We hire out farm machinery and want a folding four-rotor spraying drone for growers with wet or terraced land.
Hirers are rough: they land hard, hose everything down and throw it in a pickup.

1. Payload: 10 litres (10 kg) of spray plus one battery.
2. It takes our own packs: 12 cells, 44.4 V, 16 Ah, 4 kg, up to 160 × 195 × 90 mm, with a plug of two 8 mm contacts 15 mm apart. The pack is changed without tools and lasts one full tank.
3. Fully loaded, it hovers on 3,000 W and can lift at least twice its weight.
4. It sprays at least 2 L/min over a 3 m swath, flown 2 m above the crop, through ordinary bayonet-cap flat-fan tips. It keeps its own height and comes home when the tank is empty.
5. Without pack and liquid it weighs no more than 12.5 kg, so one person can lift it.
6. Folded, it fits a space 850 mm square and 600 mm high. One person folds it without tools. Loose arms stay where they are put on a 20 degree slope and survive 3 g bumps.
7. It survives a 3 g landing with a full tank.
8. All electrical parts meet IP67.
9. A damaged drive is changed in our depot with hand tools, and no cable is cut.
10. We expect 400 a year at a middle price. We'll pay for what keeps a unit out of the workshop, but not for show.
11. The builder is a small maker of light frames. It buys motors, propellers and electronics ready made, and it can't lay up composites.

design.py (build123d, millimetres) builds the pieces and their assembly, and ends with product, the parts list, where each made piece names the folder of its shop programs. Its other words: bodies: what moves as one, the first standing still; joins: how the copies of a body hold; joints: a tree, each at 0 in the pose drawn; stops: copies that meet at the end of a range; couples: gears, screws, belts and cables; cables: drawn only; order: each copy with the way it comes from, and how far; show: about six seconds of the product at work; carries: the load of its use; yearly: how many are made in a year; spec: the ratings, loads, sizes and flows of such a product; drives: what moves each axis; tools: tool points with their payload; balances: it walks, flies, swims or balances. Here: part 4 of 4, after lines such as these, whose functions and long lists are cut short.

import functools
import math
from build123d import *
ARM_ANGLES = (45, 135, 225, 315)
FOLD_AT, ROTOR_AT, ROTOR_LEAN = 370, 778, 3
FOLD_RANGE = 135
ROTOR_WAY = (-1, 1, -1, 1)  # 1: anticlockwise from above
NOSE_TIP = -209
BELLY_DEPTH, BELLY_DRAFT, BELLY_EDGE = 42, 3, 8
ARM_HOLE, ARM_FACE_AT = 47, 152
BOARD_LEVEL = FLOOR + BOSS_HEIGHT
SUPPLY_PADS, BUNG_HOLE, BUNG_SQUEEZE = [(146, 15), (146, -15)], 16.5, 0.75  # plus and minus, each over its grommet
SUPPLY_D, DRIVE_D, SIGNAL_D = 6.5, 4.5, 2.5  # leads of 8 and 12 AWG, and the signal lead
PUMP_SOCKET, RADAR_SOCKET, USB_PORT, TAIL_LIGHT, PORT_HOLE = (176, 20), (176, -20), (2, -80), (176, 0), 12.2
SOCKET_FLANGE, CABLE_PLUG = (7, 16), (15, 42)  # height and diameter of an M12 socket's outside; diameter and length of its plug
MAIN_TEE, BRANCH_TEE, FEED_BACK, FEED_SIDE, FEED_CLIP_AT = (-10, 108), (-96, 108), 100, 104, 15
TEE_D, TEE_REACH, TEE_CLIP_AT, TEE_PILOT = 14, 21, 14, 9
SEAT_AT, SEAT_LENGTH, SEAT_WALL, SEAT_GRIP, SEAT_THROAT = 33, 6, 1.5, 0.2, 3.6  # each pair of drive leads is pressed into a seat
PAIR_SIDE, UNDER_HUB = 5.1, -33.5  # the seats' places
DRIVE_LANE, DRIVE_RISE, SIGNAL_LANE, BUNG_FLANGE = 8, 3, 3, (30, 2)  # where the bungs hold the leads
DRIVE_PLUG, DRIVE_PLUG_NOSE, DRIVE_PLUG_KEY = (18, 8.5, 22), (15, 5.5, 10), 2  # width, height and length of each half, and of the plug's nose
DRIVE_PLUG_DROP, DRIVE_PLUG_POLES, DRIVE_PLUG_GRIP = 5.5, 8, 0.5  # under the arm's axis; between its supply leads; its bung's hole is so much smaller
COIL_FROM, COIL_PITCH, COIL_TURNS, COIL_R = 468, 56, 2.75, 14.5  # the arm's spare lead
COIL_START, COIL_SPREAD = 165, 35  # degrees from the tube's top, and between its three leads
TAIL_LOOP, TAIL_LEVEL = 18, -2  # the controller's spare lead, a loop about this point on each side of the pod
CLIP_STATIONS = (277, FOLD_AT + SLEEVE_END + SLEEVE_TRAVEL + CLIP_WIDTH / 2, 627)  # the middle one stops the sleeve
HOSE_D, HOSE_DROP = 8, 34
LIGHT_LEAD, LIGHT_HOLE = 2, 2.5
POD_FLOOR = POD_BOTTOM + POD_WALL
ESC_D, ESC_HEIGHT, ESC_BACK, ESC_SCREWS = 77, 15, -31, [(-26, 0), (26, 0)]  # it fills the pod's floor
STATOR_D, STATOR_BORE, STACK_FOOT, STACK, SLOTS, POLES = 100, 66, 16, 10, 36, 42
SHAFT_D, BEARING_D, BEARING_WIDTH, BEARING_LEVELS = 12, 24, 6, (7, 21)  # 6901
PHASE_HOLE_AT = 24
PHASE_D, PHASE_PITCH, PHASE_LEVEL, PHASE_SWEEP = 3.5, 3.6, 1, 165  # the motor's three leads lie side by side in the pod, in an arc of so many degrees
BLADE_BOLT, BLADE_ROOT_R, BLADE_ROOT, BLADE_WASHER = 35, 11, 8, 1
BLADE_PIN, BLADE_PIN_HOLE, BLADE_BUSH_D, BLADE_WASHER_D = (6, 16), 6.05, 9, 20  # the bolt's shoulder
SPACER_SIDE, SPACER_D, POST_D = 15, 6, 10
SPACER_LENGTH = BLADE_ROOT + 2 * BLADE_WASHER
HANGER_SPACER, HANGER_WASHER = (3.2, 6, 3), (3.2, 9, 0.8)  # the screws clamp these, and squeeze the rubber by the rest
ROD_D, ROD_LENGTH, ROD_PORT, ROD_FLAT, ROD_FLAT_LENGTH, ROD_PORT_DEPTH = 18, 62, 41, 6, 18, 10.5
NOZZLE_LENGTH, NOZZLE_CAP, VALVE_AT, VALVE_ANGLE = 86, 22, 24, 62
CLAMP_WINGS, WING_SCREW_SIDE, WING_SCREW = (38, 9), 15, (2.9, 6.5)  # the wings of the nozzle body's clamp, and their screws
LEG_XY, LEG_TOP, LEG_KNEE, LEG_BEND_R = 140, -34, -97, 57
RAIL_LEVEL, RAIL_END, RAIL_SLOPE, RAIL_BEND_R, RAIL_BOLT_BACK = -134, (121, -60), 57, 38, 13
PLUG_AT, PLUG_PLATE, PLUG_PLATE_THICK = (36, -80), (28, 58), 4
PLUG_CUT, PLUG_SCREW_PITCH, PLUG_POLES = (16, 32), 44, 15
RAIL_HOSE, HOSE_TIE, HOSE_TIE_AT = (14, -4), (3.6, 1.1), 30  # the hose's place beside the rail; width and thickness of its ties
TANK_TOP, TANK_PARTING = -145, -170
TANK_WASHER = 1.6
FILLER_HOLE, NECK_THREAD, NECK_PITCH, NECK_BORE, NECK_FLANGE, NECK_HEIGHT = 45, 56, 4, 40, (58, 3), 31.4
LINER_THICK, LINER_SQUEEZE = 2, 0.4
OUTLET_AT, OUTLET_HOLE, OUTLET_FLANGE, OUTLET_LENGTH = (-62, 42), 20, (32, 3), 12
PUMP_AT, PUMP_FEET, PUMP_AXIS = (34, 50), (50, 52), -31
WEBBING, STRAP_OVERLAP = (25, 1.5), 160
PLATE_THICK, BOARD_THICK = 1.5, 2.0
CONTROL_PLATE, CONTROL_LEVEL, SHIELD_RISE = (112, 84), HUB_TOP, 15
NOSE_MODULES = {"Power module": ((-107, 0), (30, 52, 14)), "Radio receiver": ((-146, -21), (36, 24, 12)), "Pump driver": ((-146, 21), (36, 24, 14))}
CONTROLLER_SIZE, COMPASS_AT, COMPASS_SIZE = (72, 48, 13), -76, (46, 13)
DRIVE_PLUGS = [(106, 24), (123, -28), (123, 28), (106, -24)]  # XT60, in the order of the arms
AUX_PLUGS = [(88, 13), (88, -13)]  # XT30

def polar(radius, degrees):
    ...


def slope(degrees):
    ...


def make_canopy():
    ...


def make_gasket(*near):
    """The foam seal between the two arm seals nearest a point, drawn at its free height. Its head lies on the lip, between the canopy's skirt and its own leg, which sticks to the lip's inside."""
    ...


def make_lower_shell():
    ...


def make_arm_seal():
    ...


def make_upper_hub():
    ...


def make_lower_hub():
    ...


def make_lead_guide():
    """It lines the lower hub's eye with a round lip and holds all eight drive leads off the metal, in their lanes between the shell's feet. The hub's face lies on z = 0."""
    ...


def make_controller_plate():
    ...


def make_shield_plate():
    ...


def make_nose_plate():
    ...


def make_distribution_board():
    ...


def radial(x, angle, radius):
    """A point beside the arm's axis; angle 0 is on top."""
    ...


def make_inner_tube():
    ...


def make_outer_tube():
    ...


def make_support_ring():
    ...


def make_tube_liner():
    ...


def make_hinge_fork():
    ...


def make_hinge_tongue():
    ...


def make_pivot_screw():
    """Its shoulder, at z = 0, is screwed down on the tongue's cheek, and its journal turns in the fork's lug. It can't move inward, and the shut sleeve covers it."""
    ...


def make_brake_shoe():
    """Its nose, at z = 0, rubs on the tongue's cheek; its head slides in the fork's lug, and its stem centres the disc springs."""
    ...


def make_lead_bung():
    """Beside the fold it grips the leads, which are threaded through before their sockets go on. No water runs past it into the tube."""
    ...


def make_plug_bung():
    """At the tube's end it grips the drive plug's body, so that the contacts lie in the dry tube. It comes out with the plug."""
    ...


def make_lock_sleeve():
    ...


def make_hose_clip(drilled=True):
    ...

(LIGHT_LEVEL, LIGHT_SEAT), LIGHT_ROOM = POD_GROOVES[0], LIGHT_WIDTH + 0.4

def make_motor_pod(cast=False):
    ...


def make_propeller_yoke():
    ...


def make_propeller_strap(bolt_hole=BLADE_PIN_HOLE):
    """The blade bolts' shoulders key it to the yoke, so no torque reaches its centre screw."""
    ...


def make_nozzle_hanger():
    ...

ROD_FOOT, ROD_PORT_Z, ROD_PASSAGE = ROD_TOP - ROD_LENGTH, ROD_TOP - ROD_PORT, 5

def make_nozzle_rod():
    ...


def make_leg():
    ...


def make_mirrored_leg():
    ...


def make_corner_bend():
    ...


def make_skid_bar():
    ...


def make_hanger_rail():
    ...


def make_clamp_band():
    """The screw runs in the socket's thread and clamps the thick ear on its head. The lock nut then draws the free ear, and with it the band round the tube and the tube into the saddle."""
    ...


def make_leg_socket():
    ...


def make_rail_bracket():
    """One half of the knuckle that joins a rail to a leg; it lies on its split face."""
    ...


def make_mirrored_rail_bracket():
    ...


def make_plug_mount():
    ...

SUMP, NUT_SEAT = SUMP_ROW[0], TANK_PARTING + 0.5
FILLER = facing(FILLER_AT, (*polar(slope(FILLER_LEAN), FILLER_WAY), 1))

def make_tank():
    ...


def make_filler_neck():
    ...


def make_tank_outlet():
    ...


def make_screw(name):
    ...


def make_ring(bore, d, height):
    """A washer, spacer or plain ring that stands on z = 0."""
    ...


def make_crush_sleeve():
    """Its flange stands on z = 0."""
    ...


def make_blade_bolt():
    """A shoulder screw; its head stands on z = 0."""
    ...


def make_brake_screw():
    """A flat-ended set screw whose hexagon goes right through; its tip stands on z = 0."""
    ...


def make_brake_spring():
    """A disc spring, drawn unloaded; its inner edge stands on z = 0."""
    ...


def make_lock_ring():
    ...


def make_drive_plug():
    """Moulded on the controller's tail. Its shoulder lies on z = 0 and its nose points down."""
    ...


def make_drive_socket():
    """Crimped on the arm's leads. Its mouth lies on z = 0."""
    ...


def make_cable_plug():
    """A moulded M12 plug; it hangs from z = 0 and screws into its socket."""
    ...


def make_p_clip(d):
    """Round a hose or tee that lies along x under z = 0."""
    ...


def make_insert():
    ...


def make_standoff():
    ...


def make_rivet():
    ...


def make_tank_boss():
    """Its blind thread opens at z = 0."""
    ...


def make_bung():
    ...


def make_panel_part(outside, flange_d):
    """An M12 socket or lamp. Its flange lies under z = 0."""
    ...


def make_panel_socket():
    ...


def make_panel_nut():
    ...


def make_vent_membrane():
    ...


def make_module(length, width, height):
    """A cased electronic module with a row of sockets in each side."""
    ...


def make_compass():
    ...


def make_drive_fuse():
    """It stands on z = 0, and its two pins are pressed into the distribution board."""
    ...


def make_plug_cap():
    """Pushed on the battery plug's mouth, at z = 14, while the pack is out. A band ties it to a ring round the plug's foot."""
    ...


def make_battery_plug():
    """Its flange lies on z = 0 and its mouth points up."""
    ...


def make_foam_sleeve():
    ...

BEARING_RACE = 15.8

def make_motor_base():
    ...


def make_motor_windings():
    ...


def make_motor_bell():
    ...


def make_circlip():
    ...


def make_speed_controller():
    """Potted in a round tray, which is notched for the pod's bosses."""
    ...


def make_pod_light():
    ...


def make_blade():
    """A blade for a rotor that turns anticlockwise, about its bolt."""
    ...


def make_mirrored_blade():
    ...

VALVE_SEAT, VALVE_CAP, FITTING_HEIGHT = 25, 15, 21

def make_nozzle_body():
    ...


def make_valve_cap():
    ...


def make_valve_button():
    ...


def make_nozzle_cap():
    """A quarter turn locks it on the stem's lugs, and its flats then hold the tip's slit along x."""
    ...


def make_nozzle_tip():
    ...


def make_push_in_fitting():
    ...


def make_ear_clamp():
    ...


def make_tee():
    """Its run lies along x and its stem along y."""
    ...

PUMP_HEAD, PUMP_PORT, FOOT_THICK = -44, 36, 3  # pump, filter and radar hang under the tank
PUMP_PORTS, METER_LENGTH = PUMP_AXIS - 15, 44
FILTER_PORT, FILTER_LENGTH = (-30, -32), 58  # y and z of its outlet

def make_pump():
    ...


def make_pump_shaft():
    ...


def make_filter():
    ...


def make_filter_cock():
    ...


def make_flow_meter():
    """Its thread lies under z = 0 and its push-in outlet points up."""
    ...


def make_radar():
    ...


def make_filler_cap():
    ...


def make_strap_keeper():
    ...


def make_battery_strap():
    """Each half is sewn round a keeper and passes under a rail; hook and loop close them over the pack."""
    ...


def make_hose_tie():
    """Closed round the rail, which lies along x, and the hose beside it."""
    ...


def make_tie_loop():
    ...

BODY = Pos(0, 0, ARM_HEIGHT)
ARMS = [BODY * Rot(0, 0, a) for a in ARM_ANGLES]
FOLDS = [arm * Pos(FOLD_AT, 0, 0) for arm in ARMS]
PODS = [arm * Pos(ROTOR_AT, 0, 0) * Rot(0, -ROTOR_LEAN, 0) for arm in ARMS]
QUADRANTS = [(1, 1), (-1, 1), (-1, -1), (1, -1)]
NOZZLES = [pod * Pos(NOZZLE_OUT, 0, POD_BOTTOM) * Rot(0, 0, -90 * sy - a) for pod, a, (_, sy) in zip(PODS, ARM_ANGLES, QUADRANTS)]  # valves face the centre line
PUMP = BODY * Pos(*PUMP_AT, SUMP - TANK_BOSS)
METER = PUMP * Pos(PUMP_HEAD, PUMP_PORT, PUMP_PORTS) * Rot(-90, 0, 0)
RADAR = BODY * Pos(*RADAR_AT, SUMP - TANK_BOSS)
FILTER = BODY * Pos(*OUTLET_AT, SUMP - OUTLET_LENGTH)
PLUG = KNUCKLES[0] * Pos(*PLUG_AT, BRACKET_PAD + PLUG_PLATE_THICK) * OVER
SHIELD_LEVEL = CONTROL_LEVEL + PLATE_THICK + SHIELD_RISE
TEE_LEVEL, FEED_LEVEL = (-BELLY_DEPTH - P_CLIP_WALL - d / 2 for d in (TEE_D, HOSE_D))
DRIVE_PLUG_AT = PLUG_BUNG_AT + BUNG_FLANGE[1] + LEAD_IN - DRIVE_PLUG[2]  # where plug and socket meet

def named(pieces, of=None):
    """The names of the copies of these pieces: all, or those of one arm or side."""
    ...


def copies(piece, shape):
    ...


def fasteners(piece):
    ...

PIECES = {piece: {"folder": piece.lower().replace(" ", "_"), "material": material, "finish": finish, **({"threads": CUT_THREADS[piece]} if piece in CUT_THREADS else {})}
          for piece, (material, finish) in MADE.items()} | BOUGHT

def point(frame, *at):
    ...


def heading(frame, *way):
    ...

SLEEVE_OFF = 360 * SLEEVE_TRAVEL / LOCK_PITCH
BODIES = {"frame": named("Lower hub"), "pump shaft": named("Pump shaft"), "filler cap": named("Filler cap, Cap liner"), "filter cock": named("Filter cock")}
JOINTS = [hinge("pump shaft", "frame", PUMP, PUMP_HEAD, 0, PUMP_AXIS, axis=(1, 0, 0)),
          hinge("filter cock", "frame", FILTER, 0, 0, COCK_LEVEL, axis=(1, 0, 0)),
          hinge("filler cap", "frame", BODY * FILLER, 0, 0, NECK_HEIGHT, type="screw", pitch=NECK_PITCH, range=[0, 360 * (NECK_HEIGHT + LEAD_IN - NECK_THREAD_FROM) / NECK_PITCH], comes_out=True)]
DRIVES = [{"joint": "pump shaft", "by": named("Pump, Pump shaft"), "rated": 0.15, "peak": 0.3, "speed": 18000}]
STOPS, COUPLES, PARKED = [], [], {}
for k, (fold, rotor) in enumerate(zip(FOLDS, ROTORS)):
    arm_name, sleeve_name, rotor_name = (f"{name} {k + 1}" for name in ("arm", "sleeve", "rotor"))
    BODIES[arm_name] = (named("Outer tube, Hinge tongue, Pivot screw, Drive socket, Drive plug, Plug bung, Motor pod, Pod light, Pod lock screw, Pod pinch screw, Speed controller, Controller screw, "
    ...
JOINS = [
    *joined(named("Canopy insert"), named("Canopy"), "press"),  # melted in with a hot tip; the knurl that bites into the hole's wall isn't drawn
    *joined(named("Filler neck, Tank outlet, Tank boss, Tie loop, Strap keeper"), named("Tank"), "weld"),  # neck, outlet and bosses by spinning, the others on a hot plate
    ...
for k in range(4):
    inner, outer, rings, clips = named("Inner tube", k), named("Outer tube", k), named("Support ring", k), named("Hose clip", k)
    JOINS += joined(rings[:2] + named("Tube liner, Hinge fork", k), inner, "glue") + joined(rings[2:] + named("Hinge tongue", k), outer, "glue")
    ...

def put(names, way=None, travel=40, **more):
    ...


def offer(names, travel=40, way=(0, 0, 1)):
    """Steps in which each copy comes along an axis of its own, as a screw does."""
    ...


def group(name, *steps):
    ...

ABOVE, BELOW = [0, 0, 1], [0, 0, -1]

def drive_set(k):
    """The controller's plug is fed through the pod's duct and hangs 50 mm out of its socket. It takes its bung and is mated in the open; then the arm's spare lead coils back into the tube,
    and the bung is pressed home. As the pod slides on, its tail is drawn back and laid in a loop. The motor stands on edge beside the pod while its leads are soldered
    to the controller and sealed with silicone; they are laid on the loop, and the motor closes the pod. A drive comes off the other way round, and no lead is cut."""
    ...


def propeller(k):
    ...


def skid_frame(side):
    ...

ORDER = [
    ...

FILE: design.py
    *[step for k in range(4) for step in drive_set(k)],
    *[put(named(piece), ABOVE, 25) for piece in ("Controller plate", "Standoff", "Flight controller", "Shield plate", "Shield screw", "Satellite compass")],
    group("canopy", put(named("Canopy")), put(named("Canopy insert"), BELOW, 15)),
    put(["@canopy"], ABOVE, 70), put(named("Canopy screw"), BELOW, 55),  # before the tank, which would stand in the driver's way
    put(named("Leg socket"), BELOW, 20), *offer(named("Band screw"), 30), *offer(named("Band nut"), 10),
    group("undercarriage", put(named("Tank")), put(named("Tank boss"), BELOW, 20), put(named("Tank outlet"), BELOW, 10), *offer(named("Filler neck"), 10), put(named("Tie loop"), ABOVE, 10),
          put(named("Filter, Filter cock"), BELOW, 15), put(named("Pump, Pump shaft"), BELOW, 15), put(named("Height radar"), BELOW, 15), put(named("Foot screw"), BELOW, 60), *offer(named("Flow meter"), 15),
          *offer(named("Strap keeper"), 10), put(named("Battery strap"), in_place="threaded"), put(named("Tank spacer"), ABOVE, 10),
          *[step for side in (1, -1) for step in (skid_frame(side), put([f"@skid frame {(3 - side) // 2}"], path=[[0, 0, 70], [0, side * 130, 0]]))],
          put(named("Crush sleeve"), ABOVE, 50), put(named("Tank bolt"), ABOVE, 60), put(named("Tank washer"), BELOW, 14), put(named("Tank nut"), BELOW, 11),
          put(named("Hose tie"), in_place="tied"), *offer(named("Filler cap, Cap liner"))),
    put(["@undercarriage"], BELOW, 30), *offer(named("Leg bolt"), 35), *offer(named("Leg nut"), 10),
    put(named("Battery plug"), [0, -1, 0], 30), *offer(named("Plug screw"), 15), put(named("Plug cap"), [0, 1, 0], 20), put(named("Pump plug, Radar plug"), BELOW, 10),
    *[step for k in range(4) for step in propeller(k)],
]


def run(frame, *corners, on="frame"):
    return [(on, Vector(point(frame, *corner))) for corner in corners]


def lead(d, finish, corners, bend=3.5):
    """A lead along straight runs, with bends of so many diameters' radius between them."""
    spots = [spot for _, spot in corners]
    legs = [b - a for a, b in zip(spots, spots[1:])]
    ways = [leg.normalized() for leg in legs]
    needs = [0, *(max(bend * d * slope(a.get_angle(b) / 2), d) for a, b in zip(ways, ways[1:])), 0]
    fits = [min(1, leg.length / (a + b)) for leg, a, b in zip(legs, needs, needs[1:])]
    through = [(*corners[0], ways[0])]
    for n, (body, spot) in enumerate(corners[1:-1], 1):
        cut = needs[n] * min(fits[n - 1], fits[n])
        through += [(body, spot - ways[n - 1] * cut, ways[n - 1]), (body, spot + ways[n] * cut, ways[n])]
    through.append((*corners[-1], ways[-1]))
    kept = [b for a, b in zip(through, through[1:] + [None]) if b and (b[1] - a[1]).length > 0.5]
    return {"d": d, "finish": finish, "through": [[body, [round(v, 2) for v in spot], [round(v, 3) for v in way]] for body, spot, way in through[:1] + kept]}


RED, DARK, CLEAR_HOSE = "red rubber", "black rubber", "#dfe8e0 plastic"
BOARD_TOP, ESC_TOP = BOARD_LEVEL + BOARD_THICK, POD_FLOOR + ESC_HEIGHT
SOCKETS = CONTROL_LEVEL + PLATE_THICK + CONTROLLER_SIZE[2] / 2  # of the flight controller
NOSE_SOCKETS = BOARD_LEVEL + PLATE_THICK + 7
PORT_TOP = 11 - BELLY_DEPTH
PLUG_FOOT = -BELLY_DEPTH - SOCKET_FLANGE[0] - CABLE_PLUG[1]
TWIST_FROM, TWIST_STEP, TWIST_R = 82, 14, 3.3  # four steps to a turn


def through_arm(k, y, z, d, finish, start):
    """From start through the fold to the drive socket, and from the drive plug onto the speed controller.
    A coil in the outer tube holds 150 mm of spare lead and a loop in the pod 88 mm, so that the plug is mated and parted in the open.
    A bung grips the leads on each side of the fold, 7 mm from the pivot's axis. Folding, they swing through that axis between the two pivot screws in a free arc of radius 14,
    which is as long as the straight that it replaces (2.36 x 14 = 2 x 7 x tan 67.5): nothing is drawn out of the tubes or bent over an edge."""
    arm, pole = f"arm {k + 1}", round(z / DRIVE_RISE)
    close, side = pole * DRIVE_D / 2, pole * DRIVE_PLUG_POLES / 2
    loom = lead(d, finish, start + run(FOLDS[k], (-60, y, z), (-26, y, z), (-18, y, close)) + run(FOLDS[k], (18, y, close), (34, y, z), (54, y, z), on=arm), 3.1)
    for n in range(round(4 * COIL_TURNS) + 1):
        angle = COIL_START + 90 * n - pole * COIL_SPREAD
        loom["through"].append([arm, point(ARMS[k], radial(COIL_FROM + n * COIL_PITCH / 4, angle, COIL_R)), heading(ARMS[k], radial(COIL_PITCH / math.tau, angle + 90, COIL_R))])
    loom["through"].append([arm, point(ARMS[k], DRIVE_PLUG_AT - DRIVE_PLUG[2], side, -DRIVE_PLUG_DROP), heading(ARMS[k], 1, 0, 0)])
    way, radius = pole or 1, TAIL_LOOP - abs(side)
    loop = [(radius * sx, way * (TAIL_LOOP + radius * sy), TAIL_LEVEL + (ESC_TOP + DRIVE_D / 2 - TAIL_LEVEL) * min(n, 1)) for n, (sx, sy) in enumerate(((1, -1), (1, 1), (-1, 1), (-1, -1)))]
    tail = run(ARMS[k], (DRIVE_PLUG_AT + DRIVE_PLUG[2], side, -DRIVE_PLUG_DROP), on=arm) + run(PODS[k], (-40, side, TAIL_LEVEL - 1.5), (-20, side, TAIL_LEVEL), *loop, (10, side, ESC_TOP + d / 2), on=arm)
    return [loom, lead(d, finish, tail, radius / d)]


def phase_lead(k, radius):
    """From the windings through the motor's base, and in an arc over the tail's loop to its terminal on the speed controller.
    60 mm or more hang out of the motor, so that it is soldered on and off with the pod open."""
    coils, level = STATOR_D / 2 - 12, STACK_FOOT - 2
    through_base = [(radius, math.sqrt(coils ** 2 - radius ** 2), level), (radius, 5, level), (radius, -3, -3)]
    arc = [(*polar(radius, -angle), PHASE_LEVEL) for angle in range(45, PHASE_SWEEP, 30)]
    return lead(PHASE_D, DARK, run(PODS[k], *through_base, *arc, (*polar(radius, -PHASE_SWEEP), ESC_TOP), on=f"arm {k + 1}"), 3.1)


def drive_leads(k):
    (x, y), (sx, sy) = DRIVE_PLUGS[k], QUADRANTS[k]
    side = math.copysign(1, y)
    entry = BODY * Rot(0, 0, side * ARM_ANGLES[0])
    leads = []
    for pole, finish in ((1, RED), (-1, DARK)):
        lane = side * sx * PAIR_SIDE + pole * DRIVE_D / 2  # four leads lie side by side between two feet of the hub
        drop, apex, riser = (72, side * 21 + 1.3 * lane), 24 - 5 * sx, 11.5 if sx > 0 else -10
        past_seat = [(SEAT_AT - 9, lane, UNDER_HUB), (11, lane, UNDER_HUB + 2.5 * side)] * (sx < 0)  # the front arms' leads cross under the eye
        twist = [radial(TWIST_FROM + TWIST_STEP * n, 90 * (n + sx * pole), TWIST_R) for n in range(16)]  # a twisted pair has no field at the compass
        leads += through_arm(k, DRIVE_LANE, sx * pole * DRIVE_RISE, DRIVE_D, finish,
                             run(BODY, (x, y + pole * 3.6, BOARD_TOP + 16), (x, y + pole * 3.6, apex), (*drop, apex), (*drop, UNDER_HUB))
                             + run(entry, (49 + 0.6 * side * lane, lane, UNDER_HUB), *past_seat, (riser, lane, UNDER_HUB + 2.5 * side * (sx < 0)), (riser, lane, 0)) + run(ARMS[k], (50, sx * lane, 0), *twist))
    signal = run(BODY, (sx * CONTROLLER_SIZE[0] / 2, sy * 12, SOCKETS), (sx * 46, sy * 10, SOCKETS), (sx * 46, sy * 1.4, 5), (sx * 2, sy * 1.4, 5), (sx * 2, sy * 13, 5))
    leads += through_arm(k, SIGNAL_LANE, 0, SIGNAL_D, DARK, signal + run(ARMS[k], (60, 6 * sx * sy, 5), (95, 0, 9), (FOLD_AT - 110, -8, 4), (FOLD_AT - 80, -5, 0)))
    leads.append(lead(LIGHT_LEAD, DARK, run(PODS[k], (32, 0, ESC_TOP - 0.5), (32, 0, LIGHT_LEVEL), (LIGHT_SEAT, 0, LIGHT_LEVEL), on=f"arm {k + 1}")))
    return leads + [phase_lead(k, PHASE_HOLE_AT + lane * PHASE_PITCH) for lane in (-1, 0, 1)]


def hose_to_nozzle(k):
    (sx, sy), arm = QUADRANTS[k], f"arm {k + 1}"
    x, y = BRANCH_TEE[0], sy * BRANCH_TEE[1]
    if sx < 0:
        start = run(BODY, (x - TEE_REACH + 15, y, TEE_LEVEL), (-160, y, TEE_LEVEL)) + run(ARMS[k], (222, sy * 14, -42))
    else:
        beside_rail = sy * (LEG_XY + RAIL_HOSE[0]), RAIL_LEVEL + RAIL_HOSE[1]
        start = run(BODY, (x, y, TEE_LEVEL - 6), (x, y, -88), (-118, sy * 122, -124), (-100, *beside_rail), (62, *beside_rail), (118, sy * 166, -62))
    first, middle, last = CLIP_STATIONS
    hose = lead(HOSE_D, CLEAR_HOSE, start + run(ARMS[k], (first - 18, 0, -HOSE_DROP), (first + 18, 0, -HOSE_DROP), (FOLD_AT - 20, 0, -HOSE_DROP - 6))
                + run(ARMS[k], (middle - 18, 0, -HOSE_DROP), (last + 10, 0, -HOSE_DROP), on=arm))
    hose["through"] += [[arm, point(NOZZLES[k], ROD_FLAT + out, 0, ROD_PORT_Z), heading(NOZZLES[k], -1, 0, 0)] for out in (FITTING_HEIGHT + 2, 3)]  # one free arc from the last clip
    return hose


def body_lead(d, finish, *corners):
    return lead(d, finish, run(BODY, *corners))


# Supply rails
#   44.4 V, up to 68 A in hover, 90 A for minutes and 240 A for seconds, from the 12-cell pack: anti-spark plug, two 8 AWG silicone leads, distribution board.
#   44.4 V, 60 A peak each: four 100 A fuses and XT60 sockets, a twisted pair of 12 AWG leads through each arm to its drive socket and plug and the 80 A speed controller, three phase leads to each motor.
#   12 V, 0.1 A, from each speed controller: a two-core lead to its pod's light.
#   5 V, 3 A, from the power module (fused XT30): flight controller, and through it compass, receiver, tail light and USB port.
#   12 V, 1 A, steady, from the power module: radar socket and plug, height radar (0.17 A), and from its second port the flow meter (0.02 A).
#   0 to 24 V, 6 A, from the pump driver (fused XT30): pump socket and plug, and the pump alone (2.5 A, 5 A peak).
# Signals, all at the flight controller: a pulse-width lead to each speed controller and to the pump driver; a bus lead to compass, receiver and radar socket (radar and flow meter);
# the pack's voltage in the power module's lead. The controller meters the dose by the flow, and flies home when the flow stops or the voltage is low.
# The motors are sensorless and have no brake. The radio disarms them; pulling the battery plug cuts every drive.
# A drive's fuse carries its peak and blows only on a short, since one that blows drops the aircraft: each speed controller limits its current.
CABLES = [
    *[lead(SUPPLY_D, finish, run(PLUG, (0, pole * PLUG_POLES / 2, -14), (0, pole * PLUG_POLES / 2, -60)) + run(BODY, (*pad, PLUG_AT[1] - pole * PLUG_POLES / 2), (*pad, BOARD_LEVEL)))
      for pad, pole, finish in zip(SUPPLY_PADS, (-1, 1), (RED, DARK))],
    *[cable for k in range(4) for cable in drive_leads(k)],
    body_lead(4, RED, (*AUX_PLUGS[0], BOARD_TOP + 10), (*AUX_PLUGS[0], 5), (88, 46, 5), (80, 54, 28), (-84, 54, 28), (-137, 48, 12), (-137, 48, NOSE_SOCKETS), (-137, 32, NOSE_SOCKETS)),
    body_lead(4, RED, (*AUX_PLUGS[1], BOARD_TOP + 10), (*AUX_PLUGS[1], 5), (88, -46, 5), (80, -56, 28), (-70, -56, 28), (-76, -13, 22), (-76, -13, NOSE_SOCKETS), (-93, -13, NOSE_SOCKETS)),
    body_lead(3, DARK, (-93, 0, NOSE_SOCKETS), (-72, 0, NOSE_SOCKETS), (-72, 0, SOCKETS), (-35, 0, SOCKETS)),
    body_lead(3, DARK, (COMPASS_AT, 23, SHIELD_LEVEL + 6), (COMPASS_AT, 48, SHIELD_LEVEL + 6), (-18, 48, SOCKETS + 2), (-18, 23, SOCKETS)),
    body_lead(2.5, DARK, (-146, -32, NOSE_SOCKETS - 1), (-146, -48, NOSE_SOCKETS - 1), (-110, -48, SOCKETS), (-18, -48, SOCKETS), (-18, -23, SOCKETS)),
    body_lead(2.5, DARK, (-155, 32, NOSE_SOCKETS), (-155, 45, NOSE_SOCKETS), (-120, 62, SOCKETS - 4), (0, 62, SOCKETS), (0, 23, SOCKETS)),
    body_lead(4, DARK, (-146, 32, NOSE_SOCKETS), (-146, 58, NOSE_SOCKETS), (-105, 66, -28), (118, 66, -28), (142, 56, 0), (152, PUMP_SOCKET[1], 0), (*PUMP_SOCKET, 0), (*PUMP_SOCKET, PORT_TOP)),
    body_lead(3, DARK, (-107, -25, NOSE_SOCKETS), (-107, -58, NOSE_SOCKETS), (-88, -66, -28), (118, -66, -28), (142, -56, 0), (152, RADAR_SOCKET[1], 0), (*RADAR_SOCKET, 0), (*RADAR_SOCKET, PORT_TOP)),
    body_lead(2.5, DARK, (RADAR_SOCKET[0] + 3.5, RADAR_SOCKET[1], PORT_TOP), (RADAR_SOCKET[0] + 3.5, RADAR_SOCKET[1], SOCKETS), (110, -44, SOCKETS), (18, -44, SOCKETS), (18, -23, SOCKETS)),
    body_lead(3, DARK, (*USB_PORT, PORT_TOP), (*USB_PORT, SOCKETS), (USB_PORT[0], -23, SOCKETS)),
    body_lead(2.5, DARK, (*TAIL_LIGHT, PORT_TOP), (*TAIL_LIGHT, SOCKETS), (35, 0, SOCKETS)),
    *[lead(4, DARK, run(BODY, (*socket, PLUG_FOOT), (*socket, PLUG_FOOT - 16), (140, y, -118), (123, y, -175), (116, y, -325)) + end)
      for socket, y, end in ((PUMP_SOCKET, 104, run(PUMP, (72, 0, PUMP_AXIS), (44, 0, PUMP_AXIS))), (RADAR_SOCKET, 96, run(RADAR, (60, 12, -10), (25, 12, -10))))],
    lead(3, DARK, run(RADAR, (-4, 19, -10), (-4, 30, -10), (-4, 30, 5), (-4, 122, 5)) + run(METER, (36, 0, 16), (16, 0, 16))),
    lead(HOSE_D, CLEAR_HOSE, run(FILTER, (0, FILTER_PORT[0] + 16, FILTER_PORT[1]), (0, -16 - OUTLET_AT[1], FILTER_PORT[1])) + run(PUMP, (PUMP_HEAD, -16 - PUMP_AT[1], PUMP_PORTS), (PUMP_HEAD, 14 - PUMP_PORT, PUMP_PORTS))),
    lead(HOSE_D, CLEAR_HOSE, run(METER, (0, 0, METER_LENGTH - 15), (0, 0, METER_LENGTH + 38)) + run(BODY, (MAIN_TEE[0], 168, TEE_LEVEL), (MAIN_TEE[0], MAIN_TEE[1] + 6, TEE_LEVEL))),
    body_lead(HOSE_D, CLEAR_HOSE, (MAIN_TEE[0] - 6, MAIN_TEE[1], TEE_LEVEL), (-38, MAIN_TEE[1], TEE_LEVEL), (-55, FEED_SIDE, TEE_LEVEL), (-70, BRANCH_TEE[1], TEE_LEVEL), (BRANCH_TEE[0] + 6, BRANCH_TEE[1], TEE_LEVEL)),
    body_lead(HOSE_D, CLEAR_HOSE, (MAIN_TEE[0] + 6, MAIN_TEE[1], TEE_LEVEL), (24, MAIN_TEE[1], TEE_LEVEL), (50, FEED_SIDE, FEED_LEVEL), (FEED_BACK, FEED_SIDE, FEED_LEVEL), (FEED_BACK, -FEED_SIDE, FEED_LEVEL),
              (-50, -FEED_SIDE, FEED_LEVEL), (-68, -BRANCH_TEE[1], TEE_LEVEL), (BRANCH_TEE[0] + 6, -BRANCH_TEE[1], TEE_LEVEL)),
    *[hose_to_nozzle(k) for k in range(4)],
]


if __name__ == "__main__":
    assembly = Compound(children=[
        *copies("Lower hub", make_lower_hub()),  # Lower hub
        *copies("Lead guide", make_lead_guide()),  # Lead guide
        *fasteners("Guide screw"),  # Guide screw
        *copies("Upper hub", make_upper_hub()),  # Upper hub
        *fasteners("Hub screw"),  # Hub screw
        *fasteners("Hub lock screw"),  # Hub lock screw
        *copies("Canopy", make_canopy()),  # Canopy
        *copies("Lower shell", make_lower_shell()),  # Lower shell
        *copies("Tank", make_tank()),  # Tank
        *copies("Battery strap", make_battery_strap()),  # Battery strap
        *copies("Nose gasket", make_gasket(NOSE_TIP, 0)),  # Nose gasket
        *copies("Side gasket", make_gasket(0, ARM_FACE_AT)),  # Side gasket
        *copies("Tail gasket", make_gasket(-NOSE_TIP, 0)),  # Tail gasket
        *fasteners("Shell screw"),  # Shell screw
        *copies("Canopy insert", make_insert()),  # Canopy insert
        *fasteners("Canopy screw"),  # Canopy screw
        *copies("Cable bung", make_bung()),  # Cable bung
        *copies("Pump socket", make_panel_socket()),  # Pump socket
        *copies("Radar socket", make_panel_socket()),  # Radar socket
        *copies("Pump plug", make_cable_plug()),  # Pump plug
        *copies("Radar plug", make_cable_plug()),  # Radar plug
        *copies("Panel nut", make_panel_nut()),  # Panel nut
        *copies("USB port", make_panel_part(5, 18)),  # USB port
        *copies("Tail light", make_panel_part(4, 17)),  # Tail light
        *copies("Vent membrane", make_vent_membrane()),  # Vent membrane
        *copies("Tee", make_tee()),  # Tee
        *copies("Tee clip", make_p_clip(TEE_D)),  # Tee clip
        *copies("Feed clip", make_p_clip(HOSE_D)),  # Feed clip
        *fasteners("Tee screw"),  # Tee screw
        *copies("Distribution board", make_distribution_board()),  # Distribution board
        *copies("Drive fuse", make_drive_fuse()),  # Drive fuse
        *copies("Nose plate", make_nose_plate()),  # Nose plate
        *fasteners("Board screw"),  # Board screw
        *copies("Power module", make_module(*NOSE_MODULES["Power module"][1])),  # Power module
        *copies("Radio receiver", make_module(*NOSE_MODULES["Radio receiver"][1])),  # Radio receiver
        *copies("Pump driver", make_module(*NOSE_MODULES["Pump driver"][1])),  # Pump driver
        *copies("Controller plate", make_controller_plate()),  # Controller plate
        *copies("Flight controller", make_module(*CONTROLLER_SIZE)),  # Flight controller
        *copies("Standoff", make_standoff()),  # Standoff
        *copies("Shield plate", make_shield_plate()),  # Shield plate
        *fasteners("Shield screw"),  # Shield screw
        *copies("Satellite compass", make_compass()),  # Satellite compass
        *copies("Inner tube", make_inner_tube()),  # Inner tube
        *copies("Outer tube", make_outer_tube()),  # Outer tube
        *copies("Support ring", make_support_ring()),  # Support ring
        *copies("Tube liner", make_tube_liner()),  # Tube liner
        *copies("Plug bung", make_plug_bung()),  # Plug bung
        *copies("Drive plug", make_drive_plug()),  # Drive plug
        *copies("Drive socket", make_drive_socket()),  # Drive socket
        *copies("Arm seal", make_arm_seal()),  # Arm seal
        *copies("Hose clip", make_hose_clip()),  # Hose clip
        *fasteners("Clip screw"),  # Clip screw
        *copies("Hinge fork", make_hinge_fork()),  # Hinge fork
        *copies("Hinge tongue", make_hinge_tongue()),  # Hinge tongue
        *copies("Lock sleeve", make_lock_sleeve()),  # Lock sleeve
        *fasteners("Collar screw"),  # Collar screw
        *copies("Lead bung", make_lead_bung()),  # Lead bung
        *copies("Pivot screw", make_pivot_screw()),  # Pivot screw
        *copies("Brake shoe", make_brake_shoe()),  # Brake shoe
        *copies("Brake spring", make_brake_spring()),  # Brake spring
        *copies("Brake screw", make_brake_screw()),  # Brake screw
        *copies("Lock ring", make_lock_ring()),  # Lock ring
        *copies("Motor pod", make_motor_pod()),  # Motor pod
        *copies("Motor base", make_motor_base()),  # Motor base
        *copies("Motor windings", make_motor_windings()),  # Motor windings
        *fasteners("Pod lock screw"),  # Pod lock screw
        *fasteners("Pod pinch screw"),  # Pod pinch screw
        *copies("Pod light", make_pod_light()),  # Pod light
        *copies("Speed controller", make_speed_controller()),  # Speed controller
        *fasteners("Controller screw"),  # Controller screw
        *fasteners("Motor screw"),  # Motor screw
        *copies("Bearing outer ring", make_ring(BEARING_RACE + 0.1, BEARING_D, BEARING_WIDTH)),  # Bearing outer ring
        *copies("Bearing inner ring", make_ring(SHAFT_D, BEARING_RACE, BEARING_WIDTH)),  # Bearing inner ring
        *copies("Motor circlip", make_circlip()),  # Motor circlip
        *copies("Motor bell", make_motor_bell()),  # Motor bell
        *copies("Propeller yoke", make_propeller_yoke()),  # Propeller yoke
        *fasteners("Yoke screw"),  # Yoke screw
        *copies("Spacer", make_ring(3.2, SPACER_D, SPACER_LENGTH)),  # Spacer
        *copies("Centre post", make_ring(4.3, POST_D, SPACER_LENGTH)),  # Centre post
        *copies("Blade washer", make_ring(BLADE_PIN[0] + 0.2, BLADE_WASHER_D, BLADE_WASHER)),  # Blade washer
        *copies("Blade bush", make_ring(BLADE_PIN_HOLE, BLADE_BUSH_D, BLADE_ROOT)),  # Blade bush
        *copies("Mirrored blade", make_mirrored_blade()),  # Mirrored blade
        *copies("Propeller strap", make_propeller_strap()),  # Propeller strap
        *fasteners("Strap screw"),  # Strap screw
        *fasteners("Centre screw"),  # Centre screw
        *copies("Blade bolt", make_blade_bolt()),  # Blade bolt
        *fasteners("Blade nut"),  # Blade nut
        *copies("Nozzle hanger", make_nozzle_hanger()),  # Nozzle hanger
        *copies("Hanger spacer", make_ring(*HANGER_SPACER)),  # Hanger spacer
        *copies("Hanger washer", make_ring(*HANGER_WASHER)),  # Hanger washer
        *fasteners("Hanger screw"),  # Hanger screw
        *copies("Hanger clamp", make_ear_clamp()),  # Hanger clamp
        *copies("Nozzle rod", make_nozzle_rod()),  # Nozzle rod
        *copies("Hose fitting", make_push_in_fitting()),  # Hose fitting
        *copies("Nozzle body", make_nozzle_body()),  # Nozzle body
        *copies("Wing screw", make_screw("TAPPING {}x{}".format(*WING_SCREW))),  # Wing screw
        *copies("Valve cap", make_valve_cap()),  # Valve cap
        *copies("Valve button", make_valve_button()),  # Valve button
        *copies("Nozzle cap", make_nozzle_cap()),  # Nozzle cap
        *copies("Nozzle tip", make_nozzle_tip()),  # Nozzle tip
        *copies("Clamp band", make_clamp_band()),  # Clamp band
        *fasteners("Band screw"),  # Band screw
        *fasteners("Band nut"),  # Band nut
        *copies("Leg socket", make_leg_socket()),  # Leg socket
        *fasteners("Leg bolt"),  # Leg bolt
        *fasteners("Leg nut"),  # Leg nut
        *copies("Leg", make_leg()),  # Leg
        *copies("Corner bend", make_corner_bend()),  # Corner bend
        *copies("Foam sleeve", make_foam_sleeve()),  # Foam sleeve
        *copies("Rivet", make_rivet()),  # Rivet
        *copies("Rail bracket", make_rail_bracket()),  # Rail bracket
        *copies("Mirrored rail bracket", make_mirrored_rail_bracket()),  # Mirrored rail bracket
        *fasteners("Plug mount bolt"),  # Plug mount bolt
        *fasteners("Bracket nut"),  # Bracket nut
        *copies("Blade", make_blade()),  # Blade
        *copies("Mirrored leg", make_mirrored_leg()),  # Mirrored leg
        *fasteners("Bracket bolt"),  # Bracket bolt
        *copies("Plug mount", make_plug_mount()),  # Plug mount
        *copies("Battery plug", make_battery_plug()),  # Battery plug
        *copies("Plug cap", make_plug_cap()),  # Plug cap
        *fasteners("Plug screw"),  # Plug screw
        *copies("Skid bar", make_skid_bar()),  # Skid bar
        *copies("Hanger rail", make_hanger_rail()),  # Hanger rail
        *copies("Crush sleeve", make_crush_sleeve()),  # Crush sleeve
        *copies("Hose tie", make_hose_tie()),  # Hose tie
        *copies("Strap keeper", make_strap_keeper()),  # Strap keeper
        *copies("Tank spacer", make_ring(6.4, 12, WEBBING[1])),  # Tank spacer
        *fasteners("Tank bolt"),  # Tank bolt
        *copies("Tank washer", make_ring(4.3, 12, TANK_WASHER)),  # Tank washer
        *fasteners("Tank nut"),  # Tank nut
        *copies("Tie loop", make_tie_loop()),  # Tie loop
        *copies("Filler neck", make_filler_neck()),  # Filler neck
        *copies("Cap liner", make_ring(NECK_BORE, NECK_THREAD, LINER_THICK)),  # Cap liner
        *copies("Filler cap", make_filler_cap()),  # Filler cap
        *copies("Tank outlet", make_tank_outlet()),  # Tank outlet
        *copies("Filter", make_filter()),  # Filter
        *copies("Filter cock", make_filter_cock()),  # Filter cock
        *copies("Tank boss", make_tank_boss()),  # Tank boss
        *copies("Flow meter", make_flow_meter()),  # Flow meter
        *copies("Pump", make_pump()),  # Pump
        *copies("Pump shaft", make_pump_shaft()),  # Pump shaft
        *copies("Height radar", make_radar()),  # Height radar
        *fasteners("Foot screw"),  # Foot screw
    ])

product = {
    "name": "Four-rotor 10 L spraying drone",
    "yearly": 400,
    "balances": True,
    "pieces": PIECES,
    "bodies": BODIES,
    "joins": JOINS,
    "joints": JOINTS,
    "stops": STOPS,
    "couples": COUPLES,
    "drives": DRIVES,
    "tools": [{"on": "Tank-1", "at": point(BODY, -20, 0, (TANK_PARTING + SUMP) / 2), "payload_kg": 14}],  # 10 kg of liquid and the 4 kg pack
    "cables": CABLES,
    "order": ORDER,
    "show": [
        {"move": {**{f"rotor {k + 1}": way * 2160 for k, way in enumerate(ROTOR_WAY)}, "pump shaft": 2160}, "seconds": 3, "steady": True},
        {"move": {name: angle + ROTOR_WAY[int(name[6]) - 1] * 2160 * name.startswith("rotor") for name, angle in PARKED.items()}, "seconds": 1},
        {"move": {f"sleeve {k + 1}.turn": SLEEVE_OFF for k in range(4)}, "seconds": 1},
        {"move": {f"arm {k + 1}": FOLD_RANGE for k in range(4)}, "seconds": 2},
    ],
    "carries": [{"on": ["Tank-1"], "newtons": 140}],
    "spec": {
        "grams": 11000,  # without pack and liquid
        "volts": 44.4,
        "watts": 3000,  # in loaded hover
        "ip": 67,  # the body, the arms' tubes, the potted motors and electronics; the pods and folds are open and drain, and the battery plug has a cap but no seal against the pack's plug
        "loads": [{"on": name, "newtons": 128, "way": heading(pod, 0, 0, 1)} for name, pod in zip(named("Motor base"), PODS)],  # full thrust
        "flows": [{"of": "water", "in": point(BODY * FILLER, 0, 0, NECK_HEIGHT - 5), "out": point(FILTER, 0, FILTER_PORT[0] + 3, FILTER_PORT[1]), "bore": 6,
                   "open": {"filter cock": 0}, "shut": {"filter cock": 90}},
                  {"of": "water", "bar": 2.8, "in": point(NOZZLES[0], ROD_FLAT + 2, 0, ROD_PORT_Z), "out": point(NOZZLES[0], 0, 0, ROD_FOOT - NOZZLE_LENGTH + 5), "bore": 4}],
    },
}
